We make lighting trunking, rated 25 and 40 A, for warehouses and production halls.
Electricians need a tap-off connector that feeds one luminaire from any of its outlets.

1. Three phases, neutral and earth, 10 A at 230/400 V. A 10 A breaker protects the run, so no fuse. At least 5.5 mm of air between poles.
2. Plugged and unplugged live, one way round only. Earth makes first and breaks last, by 2 mm or more.
3. Our outlet is fixed:
   - Five round 1.8 mm conductors run along the trunking at 7.5 mm pitch, centres 15 mm behind the outlet's face. Earth is an outer one.
   - The face is flat, stands 3 mm proud and runs on 25 mm past both ends of the opening. It is 54 mm wide from its start to the end of the opening's narrow part, and 48 mm wide from there on.
   - The opening is 26 mm deep: 24 mm wide for 13 mm, then 39 mm wide for 14 mm.
   - Beside the narrow part are two blind pockets, 35 mm between centres, each 4 x 8.5 mm and 12 mm deep. Each has a square locking edge, 4.2 mm thick, level with the start of the opening.
4. IP55 when wired and plugged in.
5. Takes five-core cable of 7 to 11 mm, cores 0.75 to 1.5 mm², stripped 8 mm. Terminals to EN 60998.
6. Locks by itself. Push-on force up to 120 N; release by bare hand, up to 40 N. A 50 N tug on the cable, away from the trunking, must not free it.
7. At most 130 mm long, 70 mm wide, 45 mm out from the outlet's face, and 120 g.
8. With the connector shut, inspectors must see the colour marks of at least two poles.
9. Glow wire 960 °C at live parts, 650 °C elsewhere.
10. 100,000 a year at no more than €4 each, ex works. We are a plastics moulder and press shop. No mould may have more than two side movements. Assembly is by hand, without soldering.

# The design

**What the outlet dictates**

The conductors are only 7.5 mm apart, yet each pole needs a jaw, a terminal and 5.5 mm of air to its neighbour. The locking edges sit near one end of the connector, while the cable pulls at the other. These two facts shape most of the layout.

The outlet's face is 54 mm wide at first. With some play and skirts of 1.8 mm on either side, the housing becomes 59 mm wide at its square end and 60 mm at its widest. Its flanks then curve in over the narrower part of the face.

**Five poles in two rows**

Five terminals side by side don't fit. My terminal spring is 7.8 mm wide, more than the whole pitch. I put two poles in the first row and three in the second, 18.5 mm further on. Within a row the poles are 15 mm apart, which leaves 15 − 7.8 = 7.2 mm between springs. A third row would give more air, but would bring the length to about 132 mm, over the limit.

The two-pole row goes between the locking pockets, where there is no width for three. The nose then has the outlet's stepped shape. Turned round, its wide row meets the narrow part of the opening and stops.

The cable could leave straight out from the face. The terminals end 22.9 mm above the outlet, the gland needs another 21.2 mm and the wall 1.8 mm. That is 45.9 mm before the cores have any room to bend, so the cable leaves along the trunking.

**A flat fork on each conductor**

A copper jaw backed by a steel spring would work, but adds five pieces and their fitting. The cost aim favours a flat fork blanked from 1.2 mm phosphor bronze, which is its own spring.

The slot is 1.2 mm wide, so a 1.8 mm conductor spreads each tine by 0.3 mm. The tine is 16.4 mm long and averages 1.8 mm wide. With E = 110 GPa, its force is 3 × 110,000 × 0.588 × 0.3 / 16.4³ = 13 N. At the 2 mm wide root the stress is 13 × 16.4 / (1.21 × 2² / 6) = 264 MPa, moderate for spring temper, which yields at about 550 MPa. Silver plating covers the contact faces.

The tail carries 10 A through 4.4 × 1.21 mm, or 1.9 A/mm². The earth fork is 3.7 mm longer at its mouth. Each jaw stands in its own moulded tower with a chamfered end.

**Wiring from above**

The housing parts on the gland's axis. With the cover off, all five terminals lie open from above.

Screw terminals would add five screws to every connector and five tightenings on a ladder. I use a looped strip spring on each contact's tail. A screwdriver behind the loop opens 2.0 mm between the spring's sill and a small stud on the tail. On release, the sill pulls the core against the tail with an estimated 25 to 30 N.

An insulating hood clips over each terminal and holds the contact down when the jaw is pushed on. One mould makes all five, in orange, grey and green nylon.

**The lock and the long lever behind it**

Thumb levers outside the skirts, with 3 mm legs and 2.9 mm of travel, would bring the width to about 72 mm. Instead, a pad in the face rocks on two pivots in the cover, and its two legs reach down past the sealed chamber into the outlet's pockets. Six degrees of rock moves the pad's free end 2.5 mm. It moves the hooks 27.6 × sin 6° = 2.9 mm, enough to clear their 2.2 mm depth. The hook faces lie just ahead of the pivot, so a pull shuts them.

The connector's square end stands on a heel 21 mm behind the hooks, and the gland nut is about 103 mm from that heel. I design for a 60 N tug: 60 × 103 / 21 / 2 = 147 N on each hook. With an estimated 20 N from the outlet gasket, that makes about 170 N.

A leg is 5 × 3.0 mm at the hook, and its middle lies 3.6 mm from the line of pull. Tension gives 11 MPa and bending 170 × 3.6 / 12.5 = 49 MPa, together 60 MPa. That calls for glass-filled nylon, which breaks at about 100 MPa when conditioned. But the sum leaves out the sharp corner where each hook meets its leg. The corner needs a radius, cut into the leg so that it clears the outlet's square edge. The model doesn't have this yet, and the peak stress there must be worked out before release.

**Four ways in for water**

- **Outlet:** a 4 mm sponge band surrounds the nose and is squeezed to 2.4 mm, or 40%. Sponge keeps the push on the hooks low.
- **Housing joint:** a soft EPDM loop straddles a tongue on the base's rim. A rib in the cover presses it 0.6 mm, or 25%. The screw bosses land on the base and set this squeeze.
- **Cable:** a nut with an internal cone closes twelve fingers on a rubber sleeve. They close by up to 2.2 mm a side; a 7 mm cable needs 2.0 mm.
- **Windows:** four clear lenses on one plate are welded into the cover. Two lie over hoods of the first row, one orange and one grey. The other two look down between the rows.

**Materials and moulds**

A die-cast aluminium housing would weigh about twice as much as a plastic one and would need bonding to earth. At 100,000 a year, injection moulding pays for its tools. The base is PBT-GF30 V0, which keeps its shape around the contacts. The cover is polycarbonate V0, so that the clear polycarbonate windows weld to it.

Walls are about 2 mm, with draft along the pull. The base needs one slide, for the gland's tube; the cover one, for its lug windows; the lock two, for its legs. The nut's thread comes off an unscrewing core.

Contacts are blanked in a progressive die, and clamp springs pierced and wrapped from 0.55 mm stainless strip. The gasket is cut on a steel-rule die, and the other seals are moulded. The lock's spring is coiled from 0.7 mm stainless wire. The only bought parts are two 2.9 × 13 tapping screws.

**Order of assembly**

1. Slide a clamp spring on to each contact's tail, drop the contacts into the base and clip on the hoods.
2. Fit the housing seal and stick on the outlet gasket.
3. Weld the windows into the cover. Fit the lock with its spring; two pawls keep it there.
4. Snap the cover's two lugs on to the base's barbs and drive the two screws.
5. Add the cable seal, the collar and the nut.

**Check against the brief**

1. *Rating and air gap:* the gap is met. It is 7.2 mm within a row and about 5.6 mm between rows with one clamp held fully open, measured straight through two hood walls that make the real path longer. In the outlet it is the 5.7 mm between the conductors themselves, because a tower's wall shields each jaw from the next conductor. Temperature rise at 10 A is to be tested.
2. *One way round:* met. *Earth lead:* 3.7 mm when pushed on square, but a miss at the worst tilt. One degree of sideways tilt costs 0.5 mm across the nose. Lifting the cable end first costs more, as the nose is still 18 mm deep when the live forks let go. With 1.7 mm of play lengthwise and an earth fork only 2.5 mm longer, earth would outlast the first row by at most 2.5 − 18.5 × 1.7 / 18 = 0.8 mm. So the towers' back walls are 2.5 mm thick and cut the play to 0.6 mm, of which the tip that latching needs takes 0.9 × 21 / 50 = 0.4 mm. With the towers' draft the nose can lean 0.9 mm, which leaves earth 3.7 − 18.5 × 0.9 / 18 = 2.8 mm, or 2.3 mm with the sideways degree as well. But the wide row is 38.2 mm across in an opening of 39 mm, and with the draft the nose can lean 1.1 mm sideways, or about 3°. Leaning fully both ways, with the earth tower's straight sides still 21 mm deep, earth keeps only 3.7 − (18.5 × 0.9 + 22.5 × 1.1) / 21 = 1.7 mm. Before release, the wide row must grow to 38.6 mm, which cuts the sideways lean to 0.7 mm and leaves 3.7 − (18.5 × 0.9 + 22.5 × 0.7) / 21 = 2.2 mm. The model doesn't have this yet. The earth tower is longer by the same 3.7 mm as its fork, and clears the opening's floor by 4.9 − 3.7 − 0.9 = 0.3 mm when the connector tips to latch. The lead is to be tested in a gauge outlet, with the connector tilted lengthwise and sideways at once. Live plugging is to be tested.
3. *Outlet:* the sizes fit. The weak spot is latching. The connector must tip inward on its heel until the kerb inside the gasket lands, which gives 0.9 × 21 / 50 = 0.4 mm at the hooks. After play, I estimate 0.2 mm is left for them to swing home. The tolerances from heel to hook face, and of the outlet's 4.2 mm edge, must still be added up; if they take more than that, the hook faces must sit deeper.
4. *IP55:* to be tested.
5. *Cable and terminals:* the gland's closing range covers 7 to 11 mm. The clamp's 2.0 mm opening leaves only 0.1 mm over the 1.9 mm gauge for 1.5 mm², so the gauge and the pull test are both to be run. A core stripped 8 mm reaches at least 8 − (18.5 − 13.3) = 2.8 mm past the sill.
6. *Forces:* push-on is estimated at 80 N, and 95 N with the tightest tolerances; release at 20 to 32 N. Both are to be tested. The hooks' load allows for more than the 50 N tug, but their corners are still to be rounded and worked out, and the whole path through cover and base is to be tested. The fivefold lever is the price of an in-line cable.
7. *Size and mass:* met, at 114 × 60 mm, 38 mm out from the face and about 90 g.
8. *Colour marks:* met, two poles.
9. *Glow wire:* V0 plastics chosen; to be tested.
10. *Cost:* not costed; material, moulding, stamping, plating and hand assembly must be added up against the €4 before tools are ordered. The flat contacts, the single hood mould and the two-screw closure serve it. *Moulds and labour:* met, with two slides at most and no soldering.

design.py (build123d, millimetres) builds the pieces and their assembly, and ends with product, the parts list, where each made piece names the folder of its shop programs. Its other words: bodies: what moves as one, the first standing still; joins: how the copies of a body hold; joints: a tree, each at 0 in the pose drawn; flexible: thin and springy; stops: copies that meet at the end of a range; springs: their two ends; order: each copy with the way it comes from, and how far; show: about six seconds of the product at work; stands: false if it is held, hung or bolted down; mounted: what a wall, door or bench holds; comes_out: pulls right out; bends: pressed aside as the other moves; part_of: the larger machine; yearly: how many are made in a year; spec: the ratings, loads, sizes and flows of such a product; tools: tool points with their payload.

FILE: design.py
"""Tap-off connector for lighting busbar trunking: 10 A, 230/400 V, 3L + N + PE, IP55.

Housing pieces share one frame: X from the square end to the gland, Y across, Z from the skirt's edge to the face.
"""
from functools import cache
from math import cos, radians, sin, sqrt, tan

from build123d import *


DRAFT, FINE_DRAFT, SHUT_DRAFT = 1, 0.6, 3
WALL, RIB, SEAM = 1.8, 1.6, 0.2

# Cover
WIDTH, WIDEST_X, END_WIDTH, FLANK_R, EDGE_R, SKIRT_END = 60, 24.5, 59, 80, 2, 48.8
DOME_X, DOME_TOP, DOME_R = 31, 37.3, 110
PANEL_X, PANEL_FOOT, PANEL_TOP, PANEL_R, PANEL_CROSS_R = 23, 32, 39.5, 105, 45
AXIS_Z, NECK_R, NECK_START, NECK_END = 21.5, 12.3, 50, 89
WINDOW_D, WINDOWS = 4.7, [(x, y) for x in (24.3, 33) for y in (-5.8, 5.8)]
INSERT_END, INSERT_WIDTH, PLATE, RIDGE_R, RIDGE = 37, 19.6, 1.4, 2.9, 0.35
SCOOP_Z, SCOOP_TOP, SCOOP_R, SCOOP_LEAN, SCOOP_DEPTH = 10, 20.5, 40, 1.2, 2.2
LABEL_X, LABEL_Z, LABEL_DEPTH, LABEL_DRAFT = (3, 22), 3.5, 0.2, 0.5
LUG_Y, LUG_WIDTH, LUG_PROUD, LUG_Z, LUG_WINDOW_TOP = 16.8, 3.2, 0.9, 8.3, 13
LUGS = (-LUG_Y, LUG_Y)

# Base
SEAT_Z, FLOOR_Z = 4, 6
FLANGE_X, FLANGE_WIDTH, FLANGE_R, SLIT_Y, SLIT_WIDTH = (-1.2, 3), 54, 0.6, 5.6, 1.3
TUB_INSET, RIM_WALL, RIM_Z, LAND_Z = 2.4, 2.1, 22.8, AXIS_Z - SEAM
BAY_X, BAY_WIDTH, BAY_R, SHOULDER_X = 13.2, 30.5, 3.3, 31  # sealed bay between the lock's legs
KEEL, BELLY_X = [(56, SEAT_Z), (82, 16)], 62  # the back rises to the neck
SCREWS, SCREW_SEAT_Z, SCREW_ROOM, SCREW_HOLE = [(64, y) for y in (-13.4, 13.4)], 16.4, 8, 3.3
BOSS_D, BOSS_TIE, PILOT_D, PILOT_DEPTH = 5.8, 3, 2.5, 8.7
BARB_ROOT, BARB, BARB_HEIGHT, POST_WIDTH, POST_X = 2.1, 0.7, 2.8, 2.6, (6.5, 9.5)
WEB, WEB_THICK, WEB_TOP = [(8, LUG_Y), (15, 13.5)], 1.4, 16

# Seals of peroxide-cured EPDM: the housing's 35 Shore A, the cable's 60, the outlet's soft closed-cell sponge
SEAL, SEAL_WIDTH, SQUEEZE, SEAL_LIP, LIP_DEPTH, SEAL_RIB = 2.4, 3.2, 0.6, 1, 1.1, (1.1, 2.3)
GASKET_WIDTH, GASKET_THICK, KERB_HEIGHT = 4, 4, 1.5
KERB, KERB_R, KERB_WALL = [(15.5, 11.7), (34, 11.7), (34, 19.2), (50.8, 19.2)], 2.2, 1.4
LEDGE_Z = RIM_Z + SEAL - SQUEEZE
ARCH_X, ARCH_R = NECK_END - SEAL_WIDTH, NECK_R - WALL - SEAL + SQUEEZE

# The maker's own outlet: a flat face between the cover's skirts, and outside the gasket two square-edged blind pockets for the hooks.
# Five conductors of 1.8 mm (2.5 mm2) run along X, 5.7 apart in air, and are bare only inside the gasket
OUTLET_Z, OUTLET_EDGE, CONDUCTOR_DEPTH, LANE = 1.6, 4.2, 15, 7.5

# Lock
PAD_SIDE_X, PAD_SIDE_Y, PAD_SIDE_R = -15.5, 22.7, 170
PAD_WAIST, PAD_WAIST_R, PAD_NOSE, PAD_NOSE_R = 18, 33, -3.6, 64
PAD_GAP, PAD_THICK, PAD_LIP_Z, PAD_CORNER_R, PAD_EDGE_R = 0.2, 2, 30.3, 1, 1.2
DIMPLES, DIMPLE_D, DIMPLE_DEPTH = [(12, 0), *((x, side * y) for x, y in ((3.4, 11.4), (13.4, 10.5)) for side in (-1, 1))], 4.2, 0.5
RECESS_Z = LEDGE_Z + WALL
PIVOT_X, PIVOT_Z, PIVOT_D, PIVOT_PLAY, HUB_R, FORK, LOCK_SWING = 20.5, 25, 3, 0.2, 8, 1.4, 6
LEG_Y, LEG_THICK, LEG_WIDTH, LEG_LEAN, HEAD_Z = 17.4, 3.4, 5, 12, 30.6
HOOK_X, HOOK_Z, HOOK, HOOK_RAMP, FLOOR_SLOT = 21, OUTLET_Z - OUTLET_EDGE, 2.2, 6, (19.5, 29.7)
PAWL_X, PAWL_THICK, PAWL_ROOM, TOOTH = (4.2, PIVOT_X - HUB_R - 0.25), 1.1, 1, 0.8
SPRING_X, SPRING_D, SPRING_WIRE, SPRING_FITTED, SPRING_FREE = 7, 7, 0.7, 8.6, 12.5
SPIGOT_D, FENCE = 5, 1.2

# Poles. Contact, clamp spring and carrier share an origin on the base's floor, at the contact's back
ROWS, EARTH_LEAD = (25, 43.5), 3.7
LIVE = [(ROWS[0], LANE), (ROWS[0], -LANE), (ROWS[1], 0), (ROWS[1], -2 * LANE)]
EARTH = (ROWS[1], 2 * LANE)
POLES = [*((place, 0) for place in LIVE), (EARTH, EARTH_LEAD)]
STRIP, CORNER_R, TAIL_WIDTH, TAIL_TOP, STOP_WIDTH, STOP_HEIGHT = 1.21, 0.3, 4.4, 16.4, 7.6, 2
JAW_WIDTH, JAW_ROOT, JAW_GAP, JAW_WIPE, FLARE, FLARE_LENGTH = (5.2, 4.2), -3, 1.2, 2, 2.8, 2.2
JAW_TIP = OUTLET_Z - CONDUCTOR_DEPTH - JAW_WIPE - FLARE_LENGTH - FLOOR_Z
POCKET_X, POCKET_WIDTH, SEAT_END, SEAT_WIDTH, SEAT_HEIGHT = (-0.4, 3.6), 5.8, 4.9, 8.2, 3
TOWER_X, TOWER_WIDTH, TOWER_END, TOWER_FLOOR, TOWER_LEAD_IN, SLOT_WIDTH, SLOT_DEPTH = (-2.9, 5), 8.2, -19.5, 1.5, 0.8, 2.2, 8.2

# Screwless terminals to EN 60998-2-2 for cores of 0.75 to 1.5 mm2, stripped 8 mm and entered from the open top
CLAMP_STRIP, CLAMP_WIDTH, LOOP_Z, LOOP_R, CREST_R, CLAMP_RISE = 0.55, 7.8, 3.4, 2.9, 2.5, 7.5
CLAMP_Z, CLAMP_LEG, FOOT_END, TONGUE_END, CLAMP_BITE, CLAMP_PRELOAD, CLAMP_TRAVEL = 13.3, 7.8, 11.7, 14.6, 0.04, 5, 2.3
CLAMP_WINDOW = (STRIP + CLAMP_STRIP + CLAMP_TRAVEL, TAIL_WIDTH + 0.4)
STUD_Z, STUD_D, STUD_HEIGHT = 14.6, 1.8, 0.3
CARRIER_X, CARRIER_WIDTH, CARRIER_HEIGHT, CARRIER_WALL, DRIVER_HOLE = (-8.9, 6.7), 10.6, 15.3, 1.1, 2.8
FUNNEL_D, FUNNEL_TOP, MOUTH_X, MOUTH_WIDTH = (2.2, 4.8), 18.5, (-1.7, 5.9), 7
CLIP_WIDTH, CLIP_BARB, CLIP_TIP, CLIP_FLEX, CLIP_SLIT, CLIP_FREE, CLIP_PLAY = 4, 0.45, 1.4, 0.55, 1, 3.6, 0.05
CHAMBER_X, CLIP_CATCH = (CARRIER_X[0] + CARRIER_WALL, CARRIER_X[1] - CARRIER_WALL), SEAT_Z - FLOOR_Z - CLIP_PLAY

# Gland with a cap thread M20 x 1.5, for cable of 7 to 11 mm
THREAD_D, THREAD_PITCH, THREAD_X, THREAD_END, RELIEF_D = 20, 1.5, 91.2, 102.5, 18.2
NUT_X, NUT_LENGTH, NUT_AF, NUT_CORNER_R, NUT_COLLAR, NUT_DOME, NUT_ROUND = 95, 15.2, 24, 4, 4.5, 23.7, 5
NUT_RIB, NUT_RIB_D, NUT_RIB_END = 2.2, 26.3, 11.4
NUT_TRAVEL, CONE_D, CONE_LENGTH = 3, 16.6, 2.8
NUT_SHOULDER = THREAD_END - NUT_X + NUT_TRAVEL
CABLE_D, SLEEVE_X, SLEEVE_BORE, COLLAR_X, COLLAR_BORE = 11, 89.5, 14.3, 92, 16.2
SLEEVE_D, SLEEVE_LENGTH, SLEEVE_FLANGE_D, SLEEVE_FLANGE = 14.1, 16.5, 15, 2.3
COLLAR_LENGTH, COLLAR_RING, COLLAR_WALL, COLLAR_LEAN = 14, 3, 0.8, 0.12
FINGERS, FINGER_GAP, FINGER_TAPER, KEYS, KEY_WIDTH, KEY_HEIGHT = 12, 0.8, 2.5, 4, 1.8, 1

ABOVE = PANEL_TOP + 1
ON_FLOOR = (Align.CENTER, Align.CENTER, Align.MIN)


def prism(section, z0, z1, angle=DRAFT):
    """The section, true at z0, drawn up or down to z1; it narrows on the way by the draft angle."""
    start = Plane.XY.offset(z0)
    with BuildPart() as part:
        extrude(start * section, z1 - z0, dir=(0, 0, 1))
        if angle:
            draft([f for f in part.faces() if abs(f.normal_at().Z) < 0.5], start, angle if z1 > z0 else -angle)
    return part.part


def patch(x0, x1, width, y=0):
    with BuildSketch() as sketch:
        with Locations(((x0 + x1) / 2, y)):
            Rectangle(x1 - x0, width)
    return sketch.sketch


def slab(profile, width, y=0):
    """A side profile of (x, z) corners, given a width across."""
    with BuildPart() as part:
        with BuildSketch(Plane.XZ.offset(-y)):
            with BuildLine():
                Polyline(profile, close=True)
            make_face()
        extrude(amount=width / 2, both=True)
    return part.part


def barrel(radius, x0, x1):
    """A cylinder on the gland's axis."""
    with BuildPart() as part:
        with BuildSketch(Plane((x0, 0, AXIS_Z), (0, 0, -1), (1, 0, 0))):
            Circle(radius)
        extrude(amount=x1 - x0)
    return part.part


def turned(profile):
    """A solid about Z from (radius, height) corners."""
    with BuildPart() as part:
        with BuildSketch(Plane.XZ):
            with BuildLine():
                Polyline(profile, close=True)
            make_face()
        revolve(axis=Axis.Z)
    return part.part


@cache
def outline(inset=0, neck_end=None):
    """The shield's plan, with the neck if its end is given."""
    tip = WIDEST_X + sqrt(FLANK_R**2 - (FLANK_R - WIDTH / 2) ** 2)
    with BuildSketch() as sketch:
        with BuildLine():
            Line((0, 0), (0, END_WIDTH / 2))
            TangentArc((WIDEST_X, WIDTH / 2), (0, END_WIDTH / 2), tangent=(-1, 0))
            TangentArc((WIDEST_X, WIDTH / 2), (tip, 0), tangent=(1, 0))
            mirror(about=Plane.XZ)
        make_face()
        if inset:
            offset(amount=-inset)
        if neck_end:
            add(patch(NECK_START, neck_end, 2 * (NECK_R - inset)))
    return sketch.sketch


@cache
def dome(inset=0):
    with BuildPart() as part:
        with Locations((DOME_X, 0, DOME_TOP - DOME_R)):
            Sphere(DOME_R - inset, rotation=(0, 90, 0))
    return part.part


@cache
def panel(inset=0):
    """The oval panel is a spindle that rises through the dome; the lock's pad carries it on."""
    with BuildPart() as part:
        with BuildSketch(Plane.XZ):
            with BuildLine():
                crown = CenterArc((0, PANEL_CROSS_R - PANEL_R), PANEL_R - inset, 55, 70)
                Polyline(crown @ 0, ((crown @ 0).X, 0), ((crown @ 1).X, 0), crown @ 1)
            make_face()
        revolve(axis=Axis.X)
    return Location((PANEL_X, 0, PANEL_TOP - PANEL_CROSS_R), (180, 0, 0)) * part.part


@cache
def recess_plan(margin=0):
    """The lock's recess, open at the square end."""
    with BuildSketch() as sketch:
        add(patch(-8, PAD_WAIST + PAD_WAIST_R, WIDTH))
        for side in (-1, 1):
            with Locations((PAD_SIDE_X, side * (PAD_SIDE_Y - PAD_SIDE_R))):
                Circle(PAD_SIDE_R + margin, mode=Mode.INTERSECT)
        with Locations((PAD_WAIST + PAD_WAIST_R, 0)):
            Circle(PAD_WAIST_R - margin, mode=Mode.SUBTRACT)
        fillet(sketch.vertices().group_by(Axis.X)[-1], PAD_CORNER_R + margin)
    return sketch.sketch


@cache
def nose_plan(inset=0):
    with BuildSketch() as sketch:
        with Locations((PAD_NOSE + PAD_NOSE_R, 0)):
            Circle(PAD_NOSE_R - inset)
    return sketch.sketch


@cache
def bay_plan():
    """The sealed chamber starts as a narrow bay and widens at a shoulder."""
    with BuildSketch() as sketch:
        add([patch(BAY_X, SHOULDER_X, BAY_WIDTH), patch(SHOULDER_X, THREAD_END, WIDTH + 10)])
        fillet(sketch.vertices().group_by(Axis.X)[0], BAY_R)
    return sketch.sketch


@cache
def screw_notches(width=SCREW_ROOM):
    """A slot from each screw out through the flank."""
    with BuildSketch() as sketch:
        for x, y in SCREWS:
            SlotCenterPoint((x + 3, y * 1.35), (x, y), width)
    return sketch.faces()


@cache
def rim_plan(inset=0):
    """The rim of the sealed chamber; it passes inside the screws."""
    with BuildSketch() as sketch:
        add(outline(TUB_INSET, NECK_END))
        add(bay_plan(), mode=Mode.INTERSECT)
        add(screw_notches(), mode=Mode.SUBTRACT)
        if inset:
            offset(amount=-inset)
    return sketch.sketch


@cache
def kerb_plan(margin=0):
    with BuildSketch() as sketch:
        Polygon(*[(x, -y) for x, y in KERB], *KERB[::-1], align=None)
        fillet(sketch.vertices(), KERB_R)
        if margin:
            offset(amount=margin)
    return sketch.sketch


@cache
def hull(inset=0):
    """The cover's skin, or the room that far inside it."""
    with BuildPart() as part:
        add(prism(outline(inset), 0, ABOVE))
        add(dome(inset), mode=Mode.INTERSECT)
        if not inset:
            fillet([e for e in part.edges() if e.center().Z > 1 and 0 < e.center().X < NECK_END - 4], EDGE_R)
        add(panel(inset) & prism(patch(PAD_WAIST - 2, NECK_END, WIDTH), PANEL_FOOT - inset, ABOVE, 0))
        add(barrel(NECK_R - inset, NECK_START, NECK_END + inset))
    return part.part


def lug_windows():
    profile = [(-5, LUG_Z), (5, LUG_Z), (5, LUG_WINDOW_TOP - 1), (-5, LUG_WINDOW_TOP + 1)]
    return [slab(profile, LUG_WIDTH, y) for y in LUGS]


def skirt_gaps():
    """Where the cover has no skirt: behind the tail, and over the base's flange."""
    return [prism(patch(SKIRT_END, 2 * THREAD_END, 3 * WIDTH), AXIS_Z, -1, -SHUT_DRAFT),
            prism(patch(-WIDTH, FLANGE_X[1], FLANGE_WIDTH + 2 * SEAM), FLOOR_Z + SEAM, -1, -SHUT_DRAFT)]


@cache
def make_cover():
    inner_end, recess, recess_back = SCOOP_DEPTH + WALL, recess_plan(PAD_GAP), recess_plan(PAD_GAP + RIB)
    with BuildPart() as scoop:  # finger room under the pad's lip, with an arched step
        add(prism(patch(-5, SCOOP_DEPTH, WIDTH), RECESS_Z, SCOOP_Z))
        with BuildSketch(Plane.YZ):
            with Locations((0, SCOOP_TOP - SCOOP_R)):
                Circle(SCOOP_R)
        extrude(amount=6, both=True, mode=Mode.SUBTRACT)
        foot, top = SCOOP_Z * tan(radians(DRAFT)), SCOOP_TOP + SEAM
        add(slab([(-1, SCOOP_Z), (foot, SCOOP_Z), (SCOOP_LEAN, top), (-1, top)], WIDTH))
        add(prism(recess, RECESS_Z, 0, FINE_DRAFT), mode=Mode.INTERSECT)
    with BuildPart() as room:
        add(hull(WALL))
        # rib that presses the housing seal over the base's tongue, up to the arch
        clear = [rim_plan(SEAL_RIB[1]), patch(ARCH_X + SEAM, 2 * THREAD_END, 2 * WIDTH)]
        ledge = prism(rim_plan(SEAL_RIB[0]), LEDGE_Z, ABOVE, -FINE_DRAFT) - [prism(plan, LEDGE_Z, ABOVE, FINE_DRAFT) for plan in clear]
        add(ledge, mode=Mode.SUBTRACT)
        # screw bosses, tied to the flanks
        add([prism(tie, AXIS_Z, ABOVE, -FINE_DRAFT) for tie in screw_notches(BOSS_TIE)], mode=Mode.SUBTRACT)
        with Locations([(x, y, AXIS_Z) for x, y in SCREWS]):
            Cone(BOSS_D / 2, BOSS_D / 2 + 0.15, 12, align=ON_FLOOR, mode=Mode.SUBTRACT)
        # walls behind the lock's recess and the scoop
        add(prism(recess_back, LEDGE_Z, ABOVE, -FINE_DRAFT), mode=Mode.SUBTRACT)
        backing = slab([(0, LUG_Z), (WALL, LUG_Z), (inner_end - 0.3, LUG_WINDOW_TOP - 1), (inner_end, LEDGE_Z), (0, LEDGE_Z)], WIDTH)
        add(backing & prism(recess_back, LEDGE_Z, 0, FINE_DRAFT), mode=Mode.SUBTRACT)
    with BuildPart() as cover:
        add(hull())
        add([room.part, *skirt_gaps()], mode=Mode.SUBTRACT)
        add([scoop.part, prism(recess, RECESS_Z, ABOVE, -FINE_DRAFT), *lug_windows()], mode=Mode.SUBTRACT)
        # lugs that the base's barbs catch
        add([prism(patch(-LUG_PROUD, WALL, LUG_WIDTH - 2 * SEAM, y), LUG_Z, SEAT_Z + 1) for y in LUGS])
        # slots for the lock's legs; each ends in a pivot, and has a pawl that snaps in behind the hub and keeps the lock captive
        (root, tip), edge = PAWL_X, LEG_Y - LEG_THICK / 2 - 0.15
        face = edge - TOOTH
        back = face - PAWL_THICK
        with BuildSketch(Plane.XY.offset(LEDGE_Z)):
            Polygon((root, back - PAWL_ROOM), (tip + PAWL_ROOM, back - PAWL_ROOM), (tip + PAWL_ROOM, face), (tip + 3, edge), (PIVOT_X, edge),
                    (PIVOT_X, 2 * LEG_Y - edge), (root, 2 * LEG_Y - edge), (root, face), (tip - 1.8, face), (tip - 0.4, edge), (tip, edge),
                    (tip, back), (root, back), align=None)
            mirror(about=Plane.XZ)
        extrude(amount=WALL, dir=(0, 0, 1), mode=Mode.SUBTRACT)
        with Locations([(PIVOT_X, side * LEG_Y, PIVOT_Z) for side in (-1, 1)]):
            Cylinder(PIVOT_D / 2, LEG_THICK + 0.8, rotation=(90, 0, 0))
        with BuildSketch(Plane.XY.offset(RECESS_Z)):  # fence behind the spring's foot
            with Locations((SPRING_X, 0)):
                Circle(SPRING_D / 2 + SEAM + FENCE)
                Circle(SPRING_D / 2 + SEAM, mode=Mode.SUBTRACT)
            add(patch(0, SPRING_X - 0.5, WIDTH), mode=Mode.SUBTRACT)
        extrude(amount=FENCE)
        with Locations([(x, y, LAND_Z) for x, y in SCREWS]):  # the bosses' feet land on the base and set the seal's squeeze
            Cylinder(BOSS_D / 2 - SEAM, SEAM, align=ON_FLOOR)
            Cylinder(PILOT_D / 2, PILOT_DEPTH, align=ON_FLOOR, mode=Mode.SUBTRACT)
        with Locations([(x, y, PANEL_TOP) for x, y in WINDOWS]):
            Cylinder(WINDOW_D / 2, 10, mode=Mode.SUBTRACT)
        # lead-in for the seal's arch
        add(prism(patch(ARCH_X - 1.5, THREAD_END, 2 * (NECK_R - WALL + SQUEEZE)), AXIS_Z, AXIS_Z + 2, 25), mode=Mode.SUBTRACT)
        # the label's field has less draft than the flank, and runs out toward the face
        label = prism(patch(*LABEL_X, 4, WIDTH / 2), LABEL_Z, ABOVE, 0)
        add(label - prism(outline(LABEL_DEPTH), 0, ABOVE, LABEL_DRAFT), mode=Mode.SUBTRACT)
    return cover.part


def keel(lift=0):
    """All that lies above the base's back."""
    (x0, z0), (x1, z1) = KEEL
    back = [(x, z + lift) for x, z in ((-5, z0), (x0, z0), (x1, z1), (THREAD_END, z1))]
    return slab([*back, (THREAD_END, PANEL_TOP), (-5, PANEL_TOP)], WIDTH + 20)


@cache
def jaw_pocket(lead=0):
    """The room of one jaw; it stays clear of the spread tines."""
    return prism(patch(*POCKET_X, POCKET_WIDTH), FLOOR_Z + SEAT_HEIGHT, TOWER_END - lead + TOWER_FLOOR, FINE_DRAFT)


@cache
def conductor_slot(lead=0):
    """The slot in a tower's end that takes the trunking's conductor."""
    return prism(patch(TOWER_X[0] - 1, TOWER_X[1] + 1, SLOT_WIDTH), TOWER_END + SLOT_DEPTH, TOWER_END - lead - 1, -SHUT_DRAFT)


@cache
def tower(lead=0):
    with BuildPart() as part:
        add(prism(patch(*TOWER_X, TOWER_WIDTH), SEAT_Z, TOWER_END - lead, FINE_DRAFT))
        add(conductor_slot(lead), mode=Mode.SUBTRACT)
        chamfer(part.edges().group_by(Axis.Z)[0], TOWER_LEAD_IN)
    return part.part


def collar_keys(play=0):
    """Teeth on the gland's shoulder that keep the collar from turning with the nut."""
    key = prism(patch(0, THREAD_D / 2, KEY_WIDTH + 2 * play), 0, KEY_HEIGHT + play, SHUT_DRAFT)
    return PolarLocations(0, KEYS, 180 / KEYS) * key


def on_gland(x):
    return Location((x, 0, AXIS_Z), (0, 90, 0))


@cache
def gland_bore():
    """It steps down from the collar's hard seat to the cable seal's, and again to the cable's way."""
    depth = COLLAR_X - SLEEVE_X
    with BuildPart() as bore:
        Cone(COLLAR_BORE / 2, COLLAR_BORE / 2 + 0.15, THREAD_END - COLLAR_X + 1, align=ON_FLOOR)
        add(collar_keys(), mode=Mode.SUBTRACT)
        with Locations((0, 0, -depth)):
            Cone(SLEEVE_BORE / 2 - 0.05, SLEEVE_BORE / 2, depth + KEY_HEIGHT, align=ON_FLOOR)
    return on_gland(COLLAR_X) * bore.part + barrel(CABLE_D / 2 + 0.5, NECK_END - RIM_WALL - 1, SLEEVE_X)


@cache
def make_base():
    floor = FLOOR_Z - SEAT_Z
    bay = prism(bay_plan(), RIM_Z, SEAT_Z, -DRAFT) + prism(patch(SHOULDER_X, THREAD_END, 2 * WIDTH), RIM_Z, SEAT_Z, -SHUT_DRAFT)
    with BuildPart() as room:
        add([keel(floor), barrel(NECK_R - floor, KEEL[0][0], NECK_END)])
        add(prism(rim_plan(RIM_WALL), RIM_Z, SEAT_Z, FINE_DRAFT), mode=Mode.INTERSECT)
    with BuildPart() as plate:  # the floor under the lock, which ends in the flange
        with BuildSketch(Plane.XY.offset(SEAT_Z)):
            add([outline(TUB_INSET), patch(*FLANGE_X, FLANGE_WIDTH)])
        extrude(amount=floor)
        fillet(plate.edges().group_by(Axis.X)[0].sort_by(Axis.Z)[-1], FLANGE_R)
        # the flange turns down into a heel, which stands on the outlet far behind the hooks and keeps the plug from tipping
        add(prism(patch(FLANGE_X[0], FLANGE_X[0] + floor, FLANGE_WIDTH), SEAT_Z, OUTLET_Z))
        with BuildSketch():
            add([patch(-5, -SEAM, SLIT_WIDTH, SLIT_Y), patch(-5, BARB_ROOT, LUG_WIDTH, LUG_Y)])
            add(patch(*FLOOR_SLOT, LEG_THICK + 0.1, LEG_Y + 0.15))
            mirror(about=Plane.XZ)
        extrude(amount=FLOOR_Z, dir=(0, 0, 1), mode=Mode.SUBTRACT)
        add(bay, mode=Mode.SUBTRACT)
    with BuildPart() as base:
        add(prism(outline(TUB_INSET, NECK_END), RIM_Z, SEAT_Z))
        add(bay, mode=Mode.INTERSECT)
        add(keel(), mode=Mode.INTERSECT)
        add(barrel(NECK_R, BELLY_X, NECK_END) & prism(patch(0, THREAD_END, WIDTH), 0, LAND_Z, 0))
        # the rim steps in to a tongue that the housing seal straddles
        add(prism(patch(0, THREAD_END, WIDTH) - rim_plan(SEAL_LIP), LAND_Z, RIM_Z, 0), mode=Mode.SUBTRACT)
        add([prism(notch, SCREW_SEAT_Z, 0, -DRAFT) for notch in screw_notches()], mode=Mode.SUBTRACT)
        with Locations([(x, y, LAND_Z) for x, y in SCREWS]):
            Hole(SCREW_HOLE / 2, LAND_Z - SCREW_SEAT_Z)
        add(room.part, mode=Mode.SUBTRACT)
        # end wall, arched for the seal, and the gland's tube with its thread relief
        add([barrel(ARCH_R, NECK_END - RIM_WALL, NECK_END), barrel(RELIEF_D / 2, NECK_END, THREAD_X), barrel(THREAD_D / 2, THREAD_X, THREAD_END)])
        add(gland_bore(), mode=Mode.SUBTRACT)
        add(plate.part)
        # posts that carry the barbs for the cover
        tip, crown = WALL - BARB, LUG_Z + BARB_HEIGHT
        barb = [(BARB_ROOT, FLOOR_Z), (BARB_ROOT, LUG_Z), (tip, LUG_Z), (tip, LUG_Z + 0.6), (BARB_ROOT + 0.4, crown)]
        post = [(SCOOP_DEPTH + WALL + 0.4, crown), *((x, WEB_TOP) for x in POST_X), (POST_X[1] + 0.4, FLOOR_Z)]
        for y in LUGS:
            add(slab(barb + post, 2 * POST_WIDTH, y) & prism(patch(0, PIVOT_X, POST_WIDTH, y), FLOOR_Z, RECESS_Z))
        with BuildSketch(mode=Mode.PRIVATE) as webs:  # they tie the posts to the bay against the housing seal's push
            SlotArc(Edge.make_line(*WEB), WEB_THICK)
            mirror(about=Plane.XZ)
        add([prism(web, FLOOR_Z, WEB_TOP) for web in webs.faces()])
        # kerb inside the outlet gasket; the plug tips on its heel until the far run lands, which leaves the hooks room to swing in
        with BuildSketch(Plane.XY.offset(SEAT_Z)):
            add(kerb_plan())
            add(kerb_plan(-KERB_WALL), mode=Mode.SUBTRACT)
            with Locations([place for place, _ in POLES]):
                add(patch(CARRIER_X[0] - 1, CARRIER_X[1] + 1, CLIP_WIDTH + 0.6), mode=Mode.SUBTRACT)
        extrude(amount=-KERB_HEIGHT)
        # a tower for each jaw, a seat that locates contact and carrier, and holes for the carrier's clips
        for place, lead in POLES:
            with Locations(place):
                add([tower(lead), prism(patch(STRIP + 0.1, SEAT_END, SEAT_WIDTH), FLOOR_Z, FLOOR_Z + SEAT_HEIGHT)])
                add(jaw_pocket(lead), mode=Mode.SUBTRACT)
                for x, out in zip(CARRIER_X, (-1, 1)):
                    hole = patch(*sorted((x + out * CLIP_PLAY, x - out * (CARRIER_WALL + CLIP_FLEX))), CLIP_WIDTH + 0.3)
                    add(prism(hole, SEAT_Z, FLOOR_Z, 0), mode=Mode.SUBTRACT)
    return base.part


def pad_lip(thickness):
    """The lip that hangs from the pad's nose."""
    return prism(patch(-WIDTH, 8, 2 * WIDTH), PAD_LIP_Z, ABOVE, 0) - prism(nose_plan(thickness), PAD_LIP_Z, ABOVE)


def beyond_pad():
    """All that lies over the recess's floor, beside the pad and between its waist and the windows."""
    return prism(patch(PIVOT_X - HUB_R, 2 * PIVOT_X, WIDTH), RECESS_Z, ABOVE, 0) - prism(recess_plan(), RECESS_Z, ABOVE, FINE_DRAFT)


@cache
def between_legs():
    """The room between the lock's legs; it leaves a ramped tooth on the back of each hub for the cover's pawl."""
    face, back = LEG_Y - LEG_THICK / 2, PIVOT_X - HUB_R
    half = [(0, face - TOOTH), (back + 0.6, face - TOOTH), (back + 2, face), (2 * PIVOT_X, face)]
    with BuildSketch() as plan:
        Polygon(*[(x, -y) for x, y in half], *half[::-1], align=None)
    return prism(plan.sketch, PANEL_TOP - 1, TOWER_END, -FINE_DRAFT)


@cache
def make_lock():
    swing, seat_z = radians(LOCK_SWING), RECESS_Z + SPRING_FITTED
    stop_z = PIVOT_Z + (RECESS_Z - PIVOT_Z + (PIVOT_X - SPRING_X + SPIGOT_D / 2) * sin(swing)) / cos(swing)
    barb, root, tip = HOOK_X - HOOK / 2, HOOK_X + HOOK / 2, HOOK_Z - HOOK_RAMP
    back, jaw, front, rest = PIVOT_X - HUB_R, PIVOT_X + FORK, root + LEG_WIDTH, FLOOR_SLOT[0]
    # Each leg hangs on a pivot of the cover and rests against the end of its slot in the base.
    # Its catch lies level and just ahead of the pivot, so that it swings in without rising and a pull shuts it
    with BuildPart() as legs:
        with BuildSketch(Plane.XZ):
            Polygon((back - 0.4, ABOVE), (back, PIVOT_Z - 2), (rest, FLOOR_Z + 1), (rest, SEAT_Z - 0.4), (root, OUTLET_Z + 0.6),
                    (root, HOOK_Z), (barb, HOOK_Z), (barb, HOOK_Z - 0.8), (root + 1, tip), (front - 1.5, tip), (front, HOOK_Z), (front, SEAT_Z),
                    (jaw, PIVOT_Z - PIVOT_D), (jaw, HEAD_Z), (front, HEAD_Z), (front, ABOVE), align=None)
            SlotCenterPoint((jaw, PIVOT_Z), (PIVOT_X, PIVOT_Z), PIVOT_D + PIVOT_PLAY, mode=Mode.SUBTRACT)
        extrude(amount=LEG_Y + LEG_THICK / 2, both=True)
        add(between_legs(), mode=Mode.SUBTRACT)
        add(panel(PAD_THICK / 2), mode=Mode.INTERSECT)
        add(beyond_pad(), mode=Mode.SUBTRACT)
    with BuildPart() as lock:
        add(prism(recess_plan() & nose_plan(), RECESS_Z, ABOVE, FINE_DRAFT))
        add(panel(), mode=Mode.INTERSECT)
        face = lock.faces().filter_by(GeomType.REVOLUTION)[0]
        fillet(face.edges().sort_by(Axis.X)[0], PAD_EDGE_R)
        add(panel(PAD_THICK) - pad_lip(RIB), mode=Mode.SUBTRACT)
        ball = (DIMPLE_D**2 / 4 + DIMPLE_DEPTH**2) / (2 * DIMPLE_DEPTH)
        for x, y in DIMPLES:
            point, normal = face.find_intersection_points(Axis((x, y, 0), (0, 0, 1)))[-1]
            with Locations(point + normal * (ball - DIMPLE_DEPTH)):
                Sphere(ball, rotation=(0, 90, 180), mode=Mode.SUBTRACT)
        add(legs.part)
        with Locations((SPRING_X, 0, seat_z)):  # seat of the spring
            Cylinder(SPRING_D / 2 + SEAM, PAD_THICK, align=ON_FLOOR)
        with Locations((SPRING_X, 0, stop_z)):  # its spigot ends the stroke
            Cone(SPIGOT_D / 2, SPIGOT_D / 2 + 0.1, seat_z - stop_z, align=ON_FLOOR)
            Cone(1.4, 1.25, seat_z - stop_z + 1.2, align=ON_FLOOR, mode=Mode.SUBTRACT)
    return lock.part


@cache
def make_window_insert():
    """A ridge round each lens directs the ultrasonic weld; it melts into the cover and seals the window."""
    with BuildSketch() as plate:
        add(patch(PAD_WAIST, INSERT_END, INSERT_WIDTH))
        add(recess_plan(PAD_GAP + RIB + 0.5), mode=Mode.SUBTRACT)
    with BuildPart() as insert:
        with Locations([(x, y, RECESS_Z) for x, y in WINDOWS]):
            Cylinder(WINDOW_D / 2 - 0.05, 15, align=ON_FLOOR)
        add(prism(plate.sketch, RECESS_Z, PANEL_TOP, 0) & panel(WALL))
        add(panel(), mode=Mode.INTERSECT)
        add(panel(WALL + PLATE), mode=Mode.SUBTRACT)
        land = panel(WALL).faces().filter_by(GeomType.REVOLUTION)[0]
        for x, y in WINDOWS:
            point, normal = land.find_intersection_points(Axis((x, y, 0), (0, 0, 1)))[-1]
            add(Plane(point, z_dir=normal) * turned([(RIDGE_R - 0.4, -SEAM), (RIDGE_R + 0.4, -SEAM), (RIDGE_R, RIDGE)]))
    return insert.part


def bent_strip(start, heading, runs, thickness):
    """The section of a strip along its middle line; runs are (straight length, turn in degrees, radius)."""
    with BuildSketch() as section:
        with BuildLine():
            point, way = Vector(start), Vector(1, 0).rotate(Axis.Z, heading)
            for length, turn, radius in runs:
                edge = Line(point, point + way * length)
                if turn:
                    edge = JernArc(edge @ 1, way, radius, turn)
                point, way = edge @ 1, edge % 1
        trace(line_width=thickness)
    return section.sketch


def contact_outline(lead=0):
    """Corners across and up: the tail, the stops that stand on the base's floor, and the tapering jaw."""
    half = [(JAW_WIDTH[1] / 2, JAW_TIP - lead), (JAW_WIDTH[0] / 2, JAW_ROOT), (JAW_WIDTH[0] / 2, 0), (STOP_WIDTH / 2, 0),
            (STOP_WIDTH / 2, STOP_HEIGHT), (TAIL_WIDTH / 2, STOP_HEIGHT), (TAIL_WIDTH / 2, TAIL_TOP)]
    return half + [(-y, z) for y, z in half[::-1]]


def jaw_slot(lead=0):
    """Corners of the slot between the tines, from its flared mouth to its root."""
    tip = JAW_TIP - lead
    half = [(FLARE / 2, tip - 1), (FLARE / 2, tip), (JAW_GAP / 2, tip + FLARE_LENGTH), (JAW_GAP / 2, JAW_ROOT)]
    return half + [(-y, z) for y, z in half[::-1]]


@cache
def make_contact(lead=0):
    """A flat fork of spring-temper strip. The conductor spreads each tine 0.3, and the tine's own spring presses with 13 N.

    The whole piece is
    """
    with BuildSketch() as slot:
        Polygon(*jaw_slot(lead), align=None)
        fillet(slot.vertices().group_by(Axis.Y)[-1], JAW_GAP / 2 - 0.05)
    with BuildPart() as contact:
        with BuildSketch(Plane.YZ) as blank:
            Polygon(*contact_outline(lead), align=None)
            fillet(blank.vertices(), CORNER_R)
            add(slot.sketch, mode=Mode.SUBTRACT)
        extrude(amount=STRIP)
        # half-sheared stud: its square edge bites into the clamped core, and it locks the clamp spring on the tail
        for x, mode in ((0, Mode.SUBTRACT), (STRIP, Mode.ADD)):
            with Locations(Location((x, 0, STUD_Z), (0, 90, 0))):
                Cylinder(STUD_D / 2, STUD_HEIGHT, align=ON_FLOOR, mode=mode)
    return contact.part


def make_live_contact():
    return make_contact()


def make_earth_contact():
    return make_contact(EARTH_LEAD)


def clamp_runs(start):
    """The clamp spring from a place on its foot: loop, leaning back, crest, and the leg that reaches past the tail."""
    rise = radians(CLAMP_RISE)
    back = (CLAMP_Z - CREST_R - LOOP_Z + (LOOP_R - CREST_R) * sin(rise)) / cos(rise)
    return [(start - LOOP_Z, CLAMP_RISE - 180, LOOP_R), (back, -90 - CLAMP_RISE, CREST_R), (CLAMP_LEG, 0, 0)]


@cache
def make_clamp_spring():
    """Strip rolled to 1700 MPa. Its tongue and the contact's tail pass through its window, whose sill kinks the core over the stud with 25 to 30 N.

    A screwdriver wedged behind the crest holds it 2 mm open, where the window's other edge stops on the tongue. The whole piece is
    """
    with BuildPart() as spring:
        with BuildSketch(Plane.XZ):
            add(bent_strip((-CLAMP_STRIP / 2, FOOT_END), -90, clamp_runs(FOOT_END), CLAMP_STRIP))
        extrude(amount=CLAMP_WIDTH / 2, both=True)
        with Locations((STRIP - CLAMP_BITE, 0, CLAMP_Z)):
            Box(*CLAMP_WINDOW, 1, align=(Align.MAX, Align.CENTER, Align.CENTER), mode=Mode.SUBTRACT)
        add(prism(patch(-CLAMP_STRIP, 0, TAIL_WIDTH), FOOT_END, TONGUE_END, 0))
    return spring.part


def carrier_slits():
    """They free the clip in each end wall, far below the stripped core; the side walls are shut."""
    span, y = (CARRIER_X[0] - 1, CARRIER_X[1] + 1), (CLIP_WIDTH + CLIP_SLIT) / 2 + SEAM
    return [prism(patch(*span, CLIP_SLIT + 2 * SEAM, side * y), 0, CLIP_FREE, SHUT_DRAFT) for side in (-1, 1)]


@cache
def make_carrier():
    """A hood that insulates one terminal and holds its contact down."""
    roof, tip, socket = CARRIER_HEIGHT - CARRIER_WALL, CLIP_CATCH - CLIP_TIP, TAIL_TOP + 0.1
    funnel = STRIP + STUD_HEIGHT + FUNNEL_D[0] / 2
    with BuildPart() as carrier:
        add(prism(patch(*CARRIER_X, CARRIER_WIDTH), 0, CARRIER_HEIGHT, FINE_DRAFT))
        add(prism(patch(*CHAMBER_X, CARRIER_WIDTH - 2 * CARRIER_WALL), 0, roof, FINE_DRAFT), mode=Mode.SUBTRACT)
        add(prism(patch(*MOUTH_X, MOUTH_WIDTH), CARRIER_HEIGHT, FUNNEL_TOP))
        with BuildSketch(Plane.XY.offset(roof)):  # socket for tail and tongue, the core's way beside it, and the screwdriver's hole
            add(patch(-CLAMP_STRIP - 0.1, STRIP + 0.1, TAIL_WIDTH + 0.3))
            add(patch(0, funnel + FUNNEL_D[0] / 2 + 0.1, FUNNEL_D[0] + SEAM))
            add(patch(CHAMBER_X[0] + SEAM, CHAMBER_X[0] + SEAM + DRIVER_HOLE, DRIVER_HOLE))
        extrude(amount=socket - roof, mode=Mode.SUBTRACT)
        with Locations((funnel, 0, socket)):
            Cone(FUNNEL_D[0] / 2, FUNNEL_D[1] / 2, FUNNEL_TOP - socket, align=ON_FLOOR, mode=Mode.SUBTRACT)
        add(carrier_slits(), mode=Mode.SUBTRACT)
        for x, out in zip(CARRIER_X, (-1, 1)):  # clips
            barb, back = x + out * CLIP_BARB, x - out * CARRIER_WALL
            profile = [(x, 0), (x, CLIP_CATCH), (barb, CLIP_CATCH), (barb, CLIP_CATCH - 0.3), (x - out * 0.3, tip), (back, tip), (back, 0)]
            add(slab(profile, CLIP_WIDTH))
    return carrier.part


@cache
def make_housing_seal():
    """A loop whose two lips straddle the tongue on the base's rim, with an arch over the gland's tube. The whole piece is"""
    groove, arch = RIM_Z - SQUEEZE / 2, ARCH_R - SQUEEZE / 2
    with BuildPart() as seal:
        with BuildSketch(Plane.XY.offset(groove - LIP_DEPTH)):
            add(rim_plan())
            add(rim_plan(SEAL_WIDTH), mode=Mode.SUBTRACT)
        extrude(amount=LIP_DEPTH + SEAL)
        with BuildSketch(Plane.XY.offset(groove)):
            add(rim_plan(SEAL_LIP))
            add(rim_plan(RIM_WALL), mode=Mode.SUBTRACT)
        extrude(amount=-LIP_DEPTH, mode=Mode.SUBTRACT)
        add(barrel(arch + SEAL, ARCH_X, NECK_END) & prism(patch(0, THREAD_END, WIDTH), groove, ABOVE, 0))
        add(barrel(arch, ARCH_X, NECK_END), mode=Mode.SUBTRACT)
    return seal.part


@cache
def make_outlet_gasket():
    """Self-adhesive sponge round the base's kerb, squeezed 40% while the plug stands on its heel and hooks. The whole piece is"""
    with BuildPart() as gasket:
        with BuildSketch():
            add(kerb_plan(GASKET_WIDTH))
            add(kerb_plan(), mode=Mode.SUBTRACT)
        extrude(amount=-GASKET_THICK)
    return gasket.part


@cache
def make_cable_seal():
    bore, skin, flange, length = CABLE_D / 2, SLEEVE_D / 2, SLEEVE_FLANGE_D / 2, SLEEVE_LENGTH
    return turned([(bore, 0), (flange - 0.5, 0), (flange, 0.5), (flange, SLEEVE_FLANGE), (skin, SLEEVE_FLANGE),
                   (skin, length), (bore + 0.4, length), (bore, length - 0.4)])


def collar_slots():
    slot = prism(patch(SLEEVE_D / 2 - 0.3, COLLAR_BORE / 2 + 1, FINGER_GAP), COLLAR_RING, COLLAR_LENGTH + 1, -FINGER_TAPER)
    return PolarLocations(0, FINGERS) * slot


@cache
def make_collar():
    """Fingers that the nut's cone closes on the cable seal."""
    bore, skin, tip = SLEEVE_D / 2, SLEEVE_D / 2 + COLLAR_WALL, COLLAR_LENGTH
    with BuildPart() as collar:
        add(turned([(bore + COLLAR_LEAN, 0), (skin + COLLAR_LEAN, 0), (skin, tip - 0.3), (skin - 0.3, tip), (bore, tip)]))
        add(collar_slots() + collar_keys(0.15), mode=Mode.SUBTRACT)
    return collar.part


@cache
def make_gland_nut():
    shoulder, mouth, thread = NUT_SHOULDER, CABLE_D / 2 + 0.1, THREAD_D / 2
    with BuildPart() as nut:
        Cone(NUT_DOME / 2, NUT_DOME / 2 - 0.2, NUT_LENGTH, align=ON_FLOOR)
        fillet(nut.edges().sort_by(Axis.Z)[-1], NUT_ROUND)
        with BuildSketch(mode=Mode.PRIVATE) as hexagon:
            RegularPolygon(NUT_AF / 2, 6, major_radius=False, rotation=30)
            fillet(hexagon.vertices(), NUT_CORNER_R)
        add(prism(hexagon.sketch, 0, NUT_COLLAR))
        with BuildPart(mode=Mode.PRIVATE) as rib:
            add(prism(patch(thread, NUT_RIB_D / 2, NUT_RIB), NUT_COLLAR, NUT_RIB_END))
            fillet([e for e in rib.edges() if e.center().Z > NUT_COLLAR + 1 and e.center().X > thread + 1], NUT_RIB / 2 - 0.2)
        with PolarLocations(0, 6, 30):
            add(rib.part)
        bore = [(0, 0), (thread + 0.5, 0), (thread, 0.6), (thread, shoulder), (CONE_D / 2, shoulder), (mouth, shoulder + CONE_LENGTH),
                (mouth, NUT_LENGTH - 0.5), (mouth + 0.5, NUT_LENGTH), (0, NUT_LENGTH)]
        add(turned(bore), mode=Mode.SUBTRACT)
    return nut.part


def make_lock_spring():
    """The room that the coil takes as fitted"""
    with BuildPart() as spring:
        Cylinder(SPRING_D / 2, SPRING_FITTED, align=ON_FLOOR)
        Hole(SPRING_D / 2 - SPRING_WIRE)
    return spring.part


def make_screw():
    """Pan-head tapping screw 2.9 x 13"""
    return turned([(0, -13), (0.3, -13), (1.45, -10.7), (1.45, 0), (2.75, 0), (2.75, 1.4), (1.8, 2.4), (0, 2.4)])


POSE = Location((0, 0, WIDTH / 2), (90, 0, 0))


def at(x, y, z, turn=(0, 0, 0)):
    return POSE * Location((x, y, z), turn)


def spot(x, y, z):
    return list(at(x, y, z).position)


if __name__ == "__main__":
    carrier, live_contact, clamp_spring, screw = make_carrier(), make_live_contact(), make_clamp_spring(), make_screw()
    assembly = Compound(children=[
        POSE * make_base(),  # Base-1
        POSE * make_cover(),  # Cover-1
        POSE * make_lock(),  # Lock-1
        POSE * make_window_insert(),  # Window insert-1
        POSE * make_housing_seal(),  # Housing seal-1
        at(SPRING_X, 0, RECESS_Z) * make_lock_spring(),  # Lock spring-1
        at(0, 0, SEAT_Z) * make_outlet_gasket(),  # Outlet gasket-1
        *[at(x, y, FLOOR_Z) * live_contact for x, y in LIVE],  # Live contact
        at(*EARTH, FLOOR_Z) * make_earth_contact(),  # Earth contact-1
        *[at(x, y, FLOOR_Z) * clamp_spring for x, y in [*LIVE, EARTH]],  # Clamp spring
        at(*LIVE[0], FLOOR_Z) * carrier,  # Orange carrier-1
        *[at(x, y, FLOOR_Z) * carrier for x, y in LIVE[1:]],  # Grey carrier
        at(*EARTH, FLOOR_Z) * carrier,  # Earth carrier-1
        *[at(x, y, SCREW_SEAT_Z, (180, 0, 0)) * screw for x, y in SCREWS],  # Cover screw
        POSE * on_gland(SLEEVE_X) * make_cable_seal(),  # Cable seal-1
        POSE * on_gland(COLLAR_X) * make_collar(),  # Collar-1
        POSE * on_gland(NUT_X) * make_gland_nut(),  # Gland nut-1
    ])

FRONT, BACK, NUT_TURN = [0, -1, 0], [0, 1, 0], NUT_TRAVEL * 360 / THREAD_PITCH
CONTACTS = [*(f"Live contact-{n}" for n in (1, 2, 3, 4)), "Earth contact-1"]
CARRIERS = ["Orange carrier-1", *(f"Grey carrier-{n}" for n in (1, 2, 3)), "Earth carrier-1"]

product = {
    "name": "Tap-off connector for lighting busbar trunking",
    "yearly": 100000,
    "pieces": {
        "Base": {"folder": "base", "material": "PBT-GF30 V0", "finish": "#f2f2f0 plastic", "threads": [
            {"male": True, "d": THREAD_D, "pitch": THREAD_PITCH, "from": [THREAD_X, 0, AXIS_Z], "to": [THREAD_END, 0, AXIS_Z]}]},
        "Cover": {"folder": "cover", "material": "PC V0", "finish": "#f2f2f0 plastic"},
        "Lock": {"folder": "lock", "material": "PA6-GF30 V0", "finish": "#3c3c3e plastic"},
        "Window insert": {"folder": "window_insert", "material": "PC V0", "finish": "clear"},
        "Housing seal": {"folder": "housing_seal", "material": "rubber EPDM", "finish": "grey rubber"},
        # the wire is drawn to spring temper
        "Lock spring": {"folder": "lock_spring", "material": "stainless steel 304", "finish": "stainless steel"},
        "Outlet gasket": {"folder": "outlet_gasket", "material": "foam", "finish": "grey rubber"},  # EPDM sponge
        "Live contact": {"folder": "live_contact", "material": "phosphor bronze", "finish": "silver"},
        "Earth contact": {"folder": "earth_contact", "material": "phosphor bronze", "finish": "silver"},
        "Clamp spring": {"folder": "clamp_spring", "material": "stainless spring steel 301", "finish": "stainless steel", "flexible": True},
        "Orange carrier": {"folder": "carrier", "material": "PA6 V0", "finish": "#e8874a plastic"},
        "Grey carrier": {"folder": "carrier", "material": "PA6 V0", "finish": "#8c8c8e plastic"},
        "Earth carrier": {"folder": "carrier", "material": "PA6 V0", "finish": "#5a9e3c plastic"},
        "Cover screw": {"bought": "TAPPING 2.9x13"},
        "Cable seal": {"folder": "cable_seal", "material": "rubber EPDM", "finish": "grey rubber"},
        "Collar": {"folder": "collar", "material": "PA6 V0", "finish": "#f2f2f0 plastic", "flexible": True},
        "Gland nut": {"folder": "gland_nut", "material": "PA6 V0", "finish": "#f2f2f0 plastic", "threads": [
            {"male": False, "d": THREAD_D, "pitch": THREAD_PITCH, "from": [0, 0, 0], "to": [0, 0, NUT_SHOULDER]}]},
    },
    "bodies": {"housing": ["Base-1"], "lock": ["Lock-1"], "nut": ["Gland nut-1"]},
    "joins": [
        ["Window insert-1", "Cover-1", "weld"],  # ultrasonic
        ["Cover-1", "Base-1", "snap"],  # at the square end; a screwdriver levers the lugs off for wiring
        ["Lock-1", "Cover-1", "snap"],  # the pawls keep it on its pivots, on which it stays free to rock
        ["Outlet gasket-1", "Base-1", "glue"],  # by its adhesive back
        ["Cable seal-1", "Base-1", "press"],
        *[[carrier, "Base-1", "snap"] for carrier in CARRIERS],
        *[[f"Clamp spring-{n}", contact, "clamp"] for n, contact in enumerate(CONTACTS, 1)],
    ],
    # each jaw also spreads 0.6 on its conductor and each clamp opens 2 under a screwdriver, by bending alone
    "joints": [
        {"name": "release", "type": "hinge", "on": "housing", "moves": "lock", "at": spot(PIVOT_X, 0, PIVOT_Z), "axis": [0, 0, -1],
         "range": [0, LOCK_SWING]},
        {"name": "gland", "type": "screw", "on": "housing", "moves": "nut", "at": spot(NUT_X, 0, AXIS_Z), "axis": [-1, 0, 0],
         "pitch": THREAD_PITCH, "range": [(NUT_X - THREAD_END) * 360 / THREAD_PITCH, NUT_TURN], "comes_out": True},
    ],
    "stops": [
        {"joint": "release", "at": 0, "between": ["Lock-1", "Base-1"]},
        {"joint": "release", "at": LOCK_SWING, "between": ["Lock-1", "Cover-1"]},
        # reached on a 7 mm cable; a thicker one stops the nut earlier
        {"joint": "gland", "at": NUT_TURN, "between": ["Gland nut-1", "Base-1"]},
    ],
    "bends": [["Collar-1", "Gland nut-1"]],  # the fingers close the cable seal with them
    "springs": [{"copy": "Lock spring-1", "from": ["housing", spot(SPRING_X, 0, RECESS_Z)],
                 "to": ["lock", spot(SPRING_X, 0, RECESS_Z + SPRING_FITTED)]}],
    "order": [
        {"put": ["Base-1"]},
        # a clamp spring is held open while it slides on over the stud
        *[step for n, contact in enumerate(CONTACTS, 1) for step in (
            {"group": f"pole {n}", "steps": [{"put": [contact]}, {"put": [f"Clamp spring-{n}"], "from": FRONT, "travel": 18}]},
            {"put": [f"@pole {n}"], "from": FRONT, "travel": 55})],
        {"put": CARRIERS, "from": FRONT, "travel": 32},
        {"put": ["Housing seal-1"], "from": FRONT, "travel": 15},
        {"put": ["Outlet gasket-1"], "from": BACK, "travel": 30},
        {"group": "lid", "steps": [
            {"put": ["Cover-1"]},
            {"put": ["Window insert-1"], "from": BACK, "travel": 42},
            {"group": "sprung lock", "steps": [{"put": ["Lock-1"]}, {"put": ["Lock spring-1"], "from": BACK, "travel": 48}]},
            {"put": ["@sprung lock"], "path": [[-4.3, 0, 0], [-52 * tan(radians(LEG_LEAN)), -52, 0]]}]},
        {"put": ["@lid"], "from": FRONT, "travel": 48},
        {"put": ["Cover screw-1", "Cover screw-2"], "from": BACK, "travel": 30},
        {"put": ["Cable seal-1"], "from": [1, 0, 0], "travel": 16},
        {"put": ["Collar-1"], "from": [1, 0, 0], "travel": 17},
        {"put": ["Gland nut-1"], "from": [1, 0, 0], "travel": 14},
    ],
    "show": [
        {"move": {"gland": NUT_TURN}, "seconds": 2},
        {"move": {"release": LOCK_SWING}, "seconds": 0.7},
        {"move": {"release": 0}, "seconds": 0.4},
        {"move": {"release": LOCK_SWING}, "seconds": 0.7},
        {"move": {"release": 0}, "seconds": 0.4},
        {"move": {"gland": 0}, "seconds": 1.8},
    ],
    # the base sits on the outlet, and the lock's hooks hold it there
    "stands": False, "mounted": ["Base-1"], "part_of": "lighting busbar trunking",
    "spec": {
        # unfused: the fault rating holds behind a 10 A breaker, and IP55 when wired and plugged in
        "volts": 400, "amps": 10, "hz": 50, "ka": 4, "watts_lost": 0.8, "ip": "IP55", "size": [114, 63, WIDTH], "grams": 90,
        "mates": [["Base-1", "trunking outlet", spot(ROWS[1], 0, OUTLET_Z), BACK]],
        "swap": {"pull": FRONT, "grip": "Cover-1", "release": "release", "live": True, "tools": False},
        # a 60 N tug at the gland nut, levered about the heel, and the gasket's push put 170 N on each hook
        "loads": [{"joint": "release", "newtons": 30},
                  *[{"on": "Lock-1", "newtons": 170, "way": BACK, "at": spot(HOOK_X, side * LEG_Y, HOOK_Z)} for side in (-1, 1)]],
    },
}
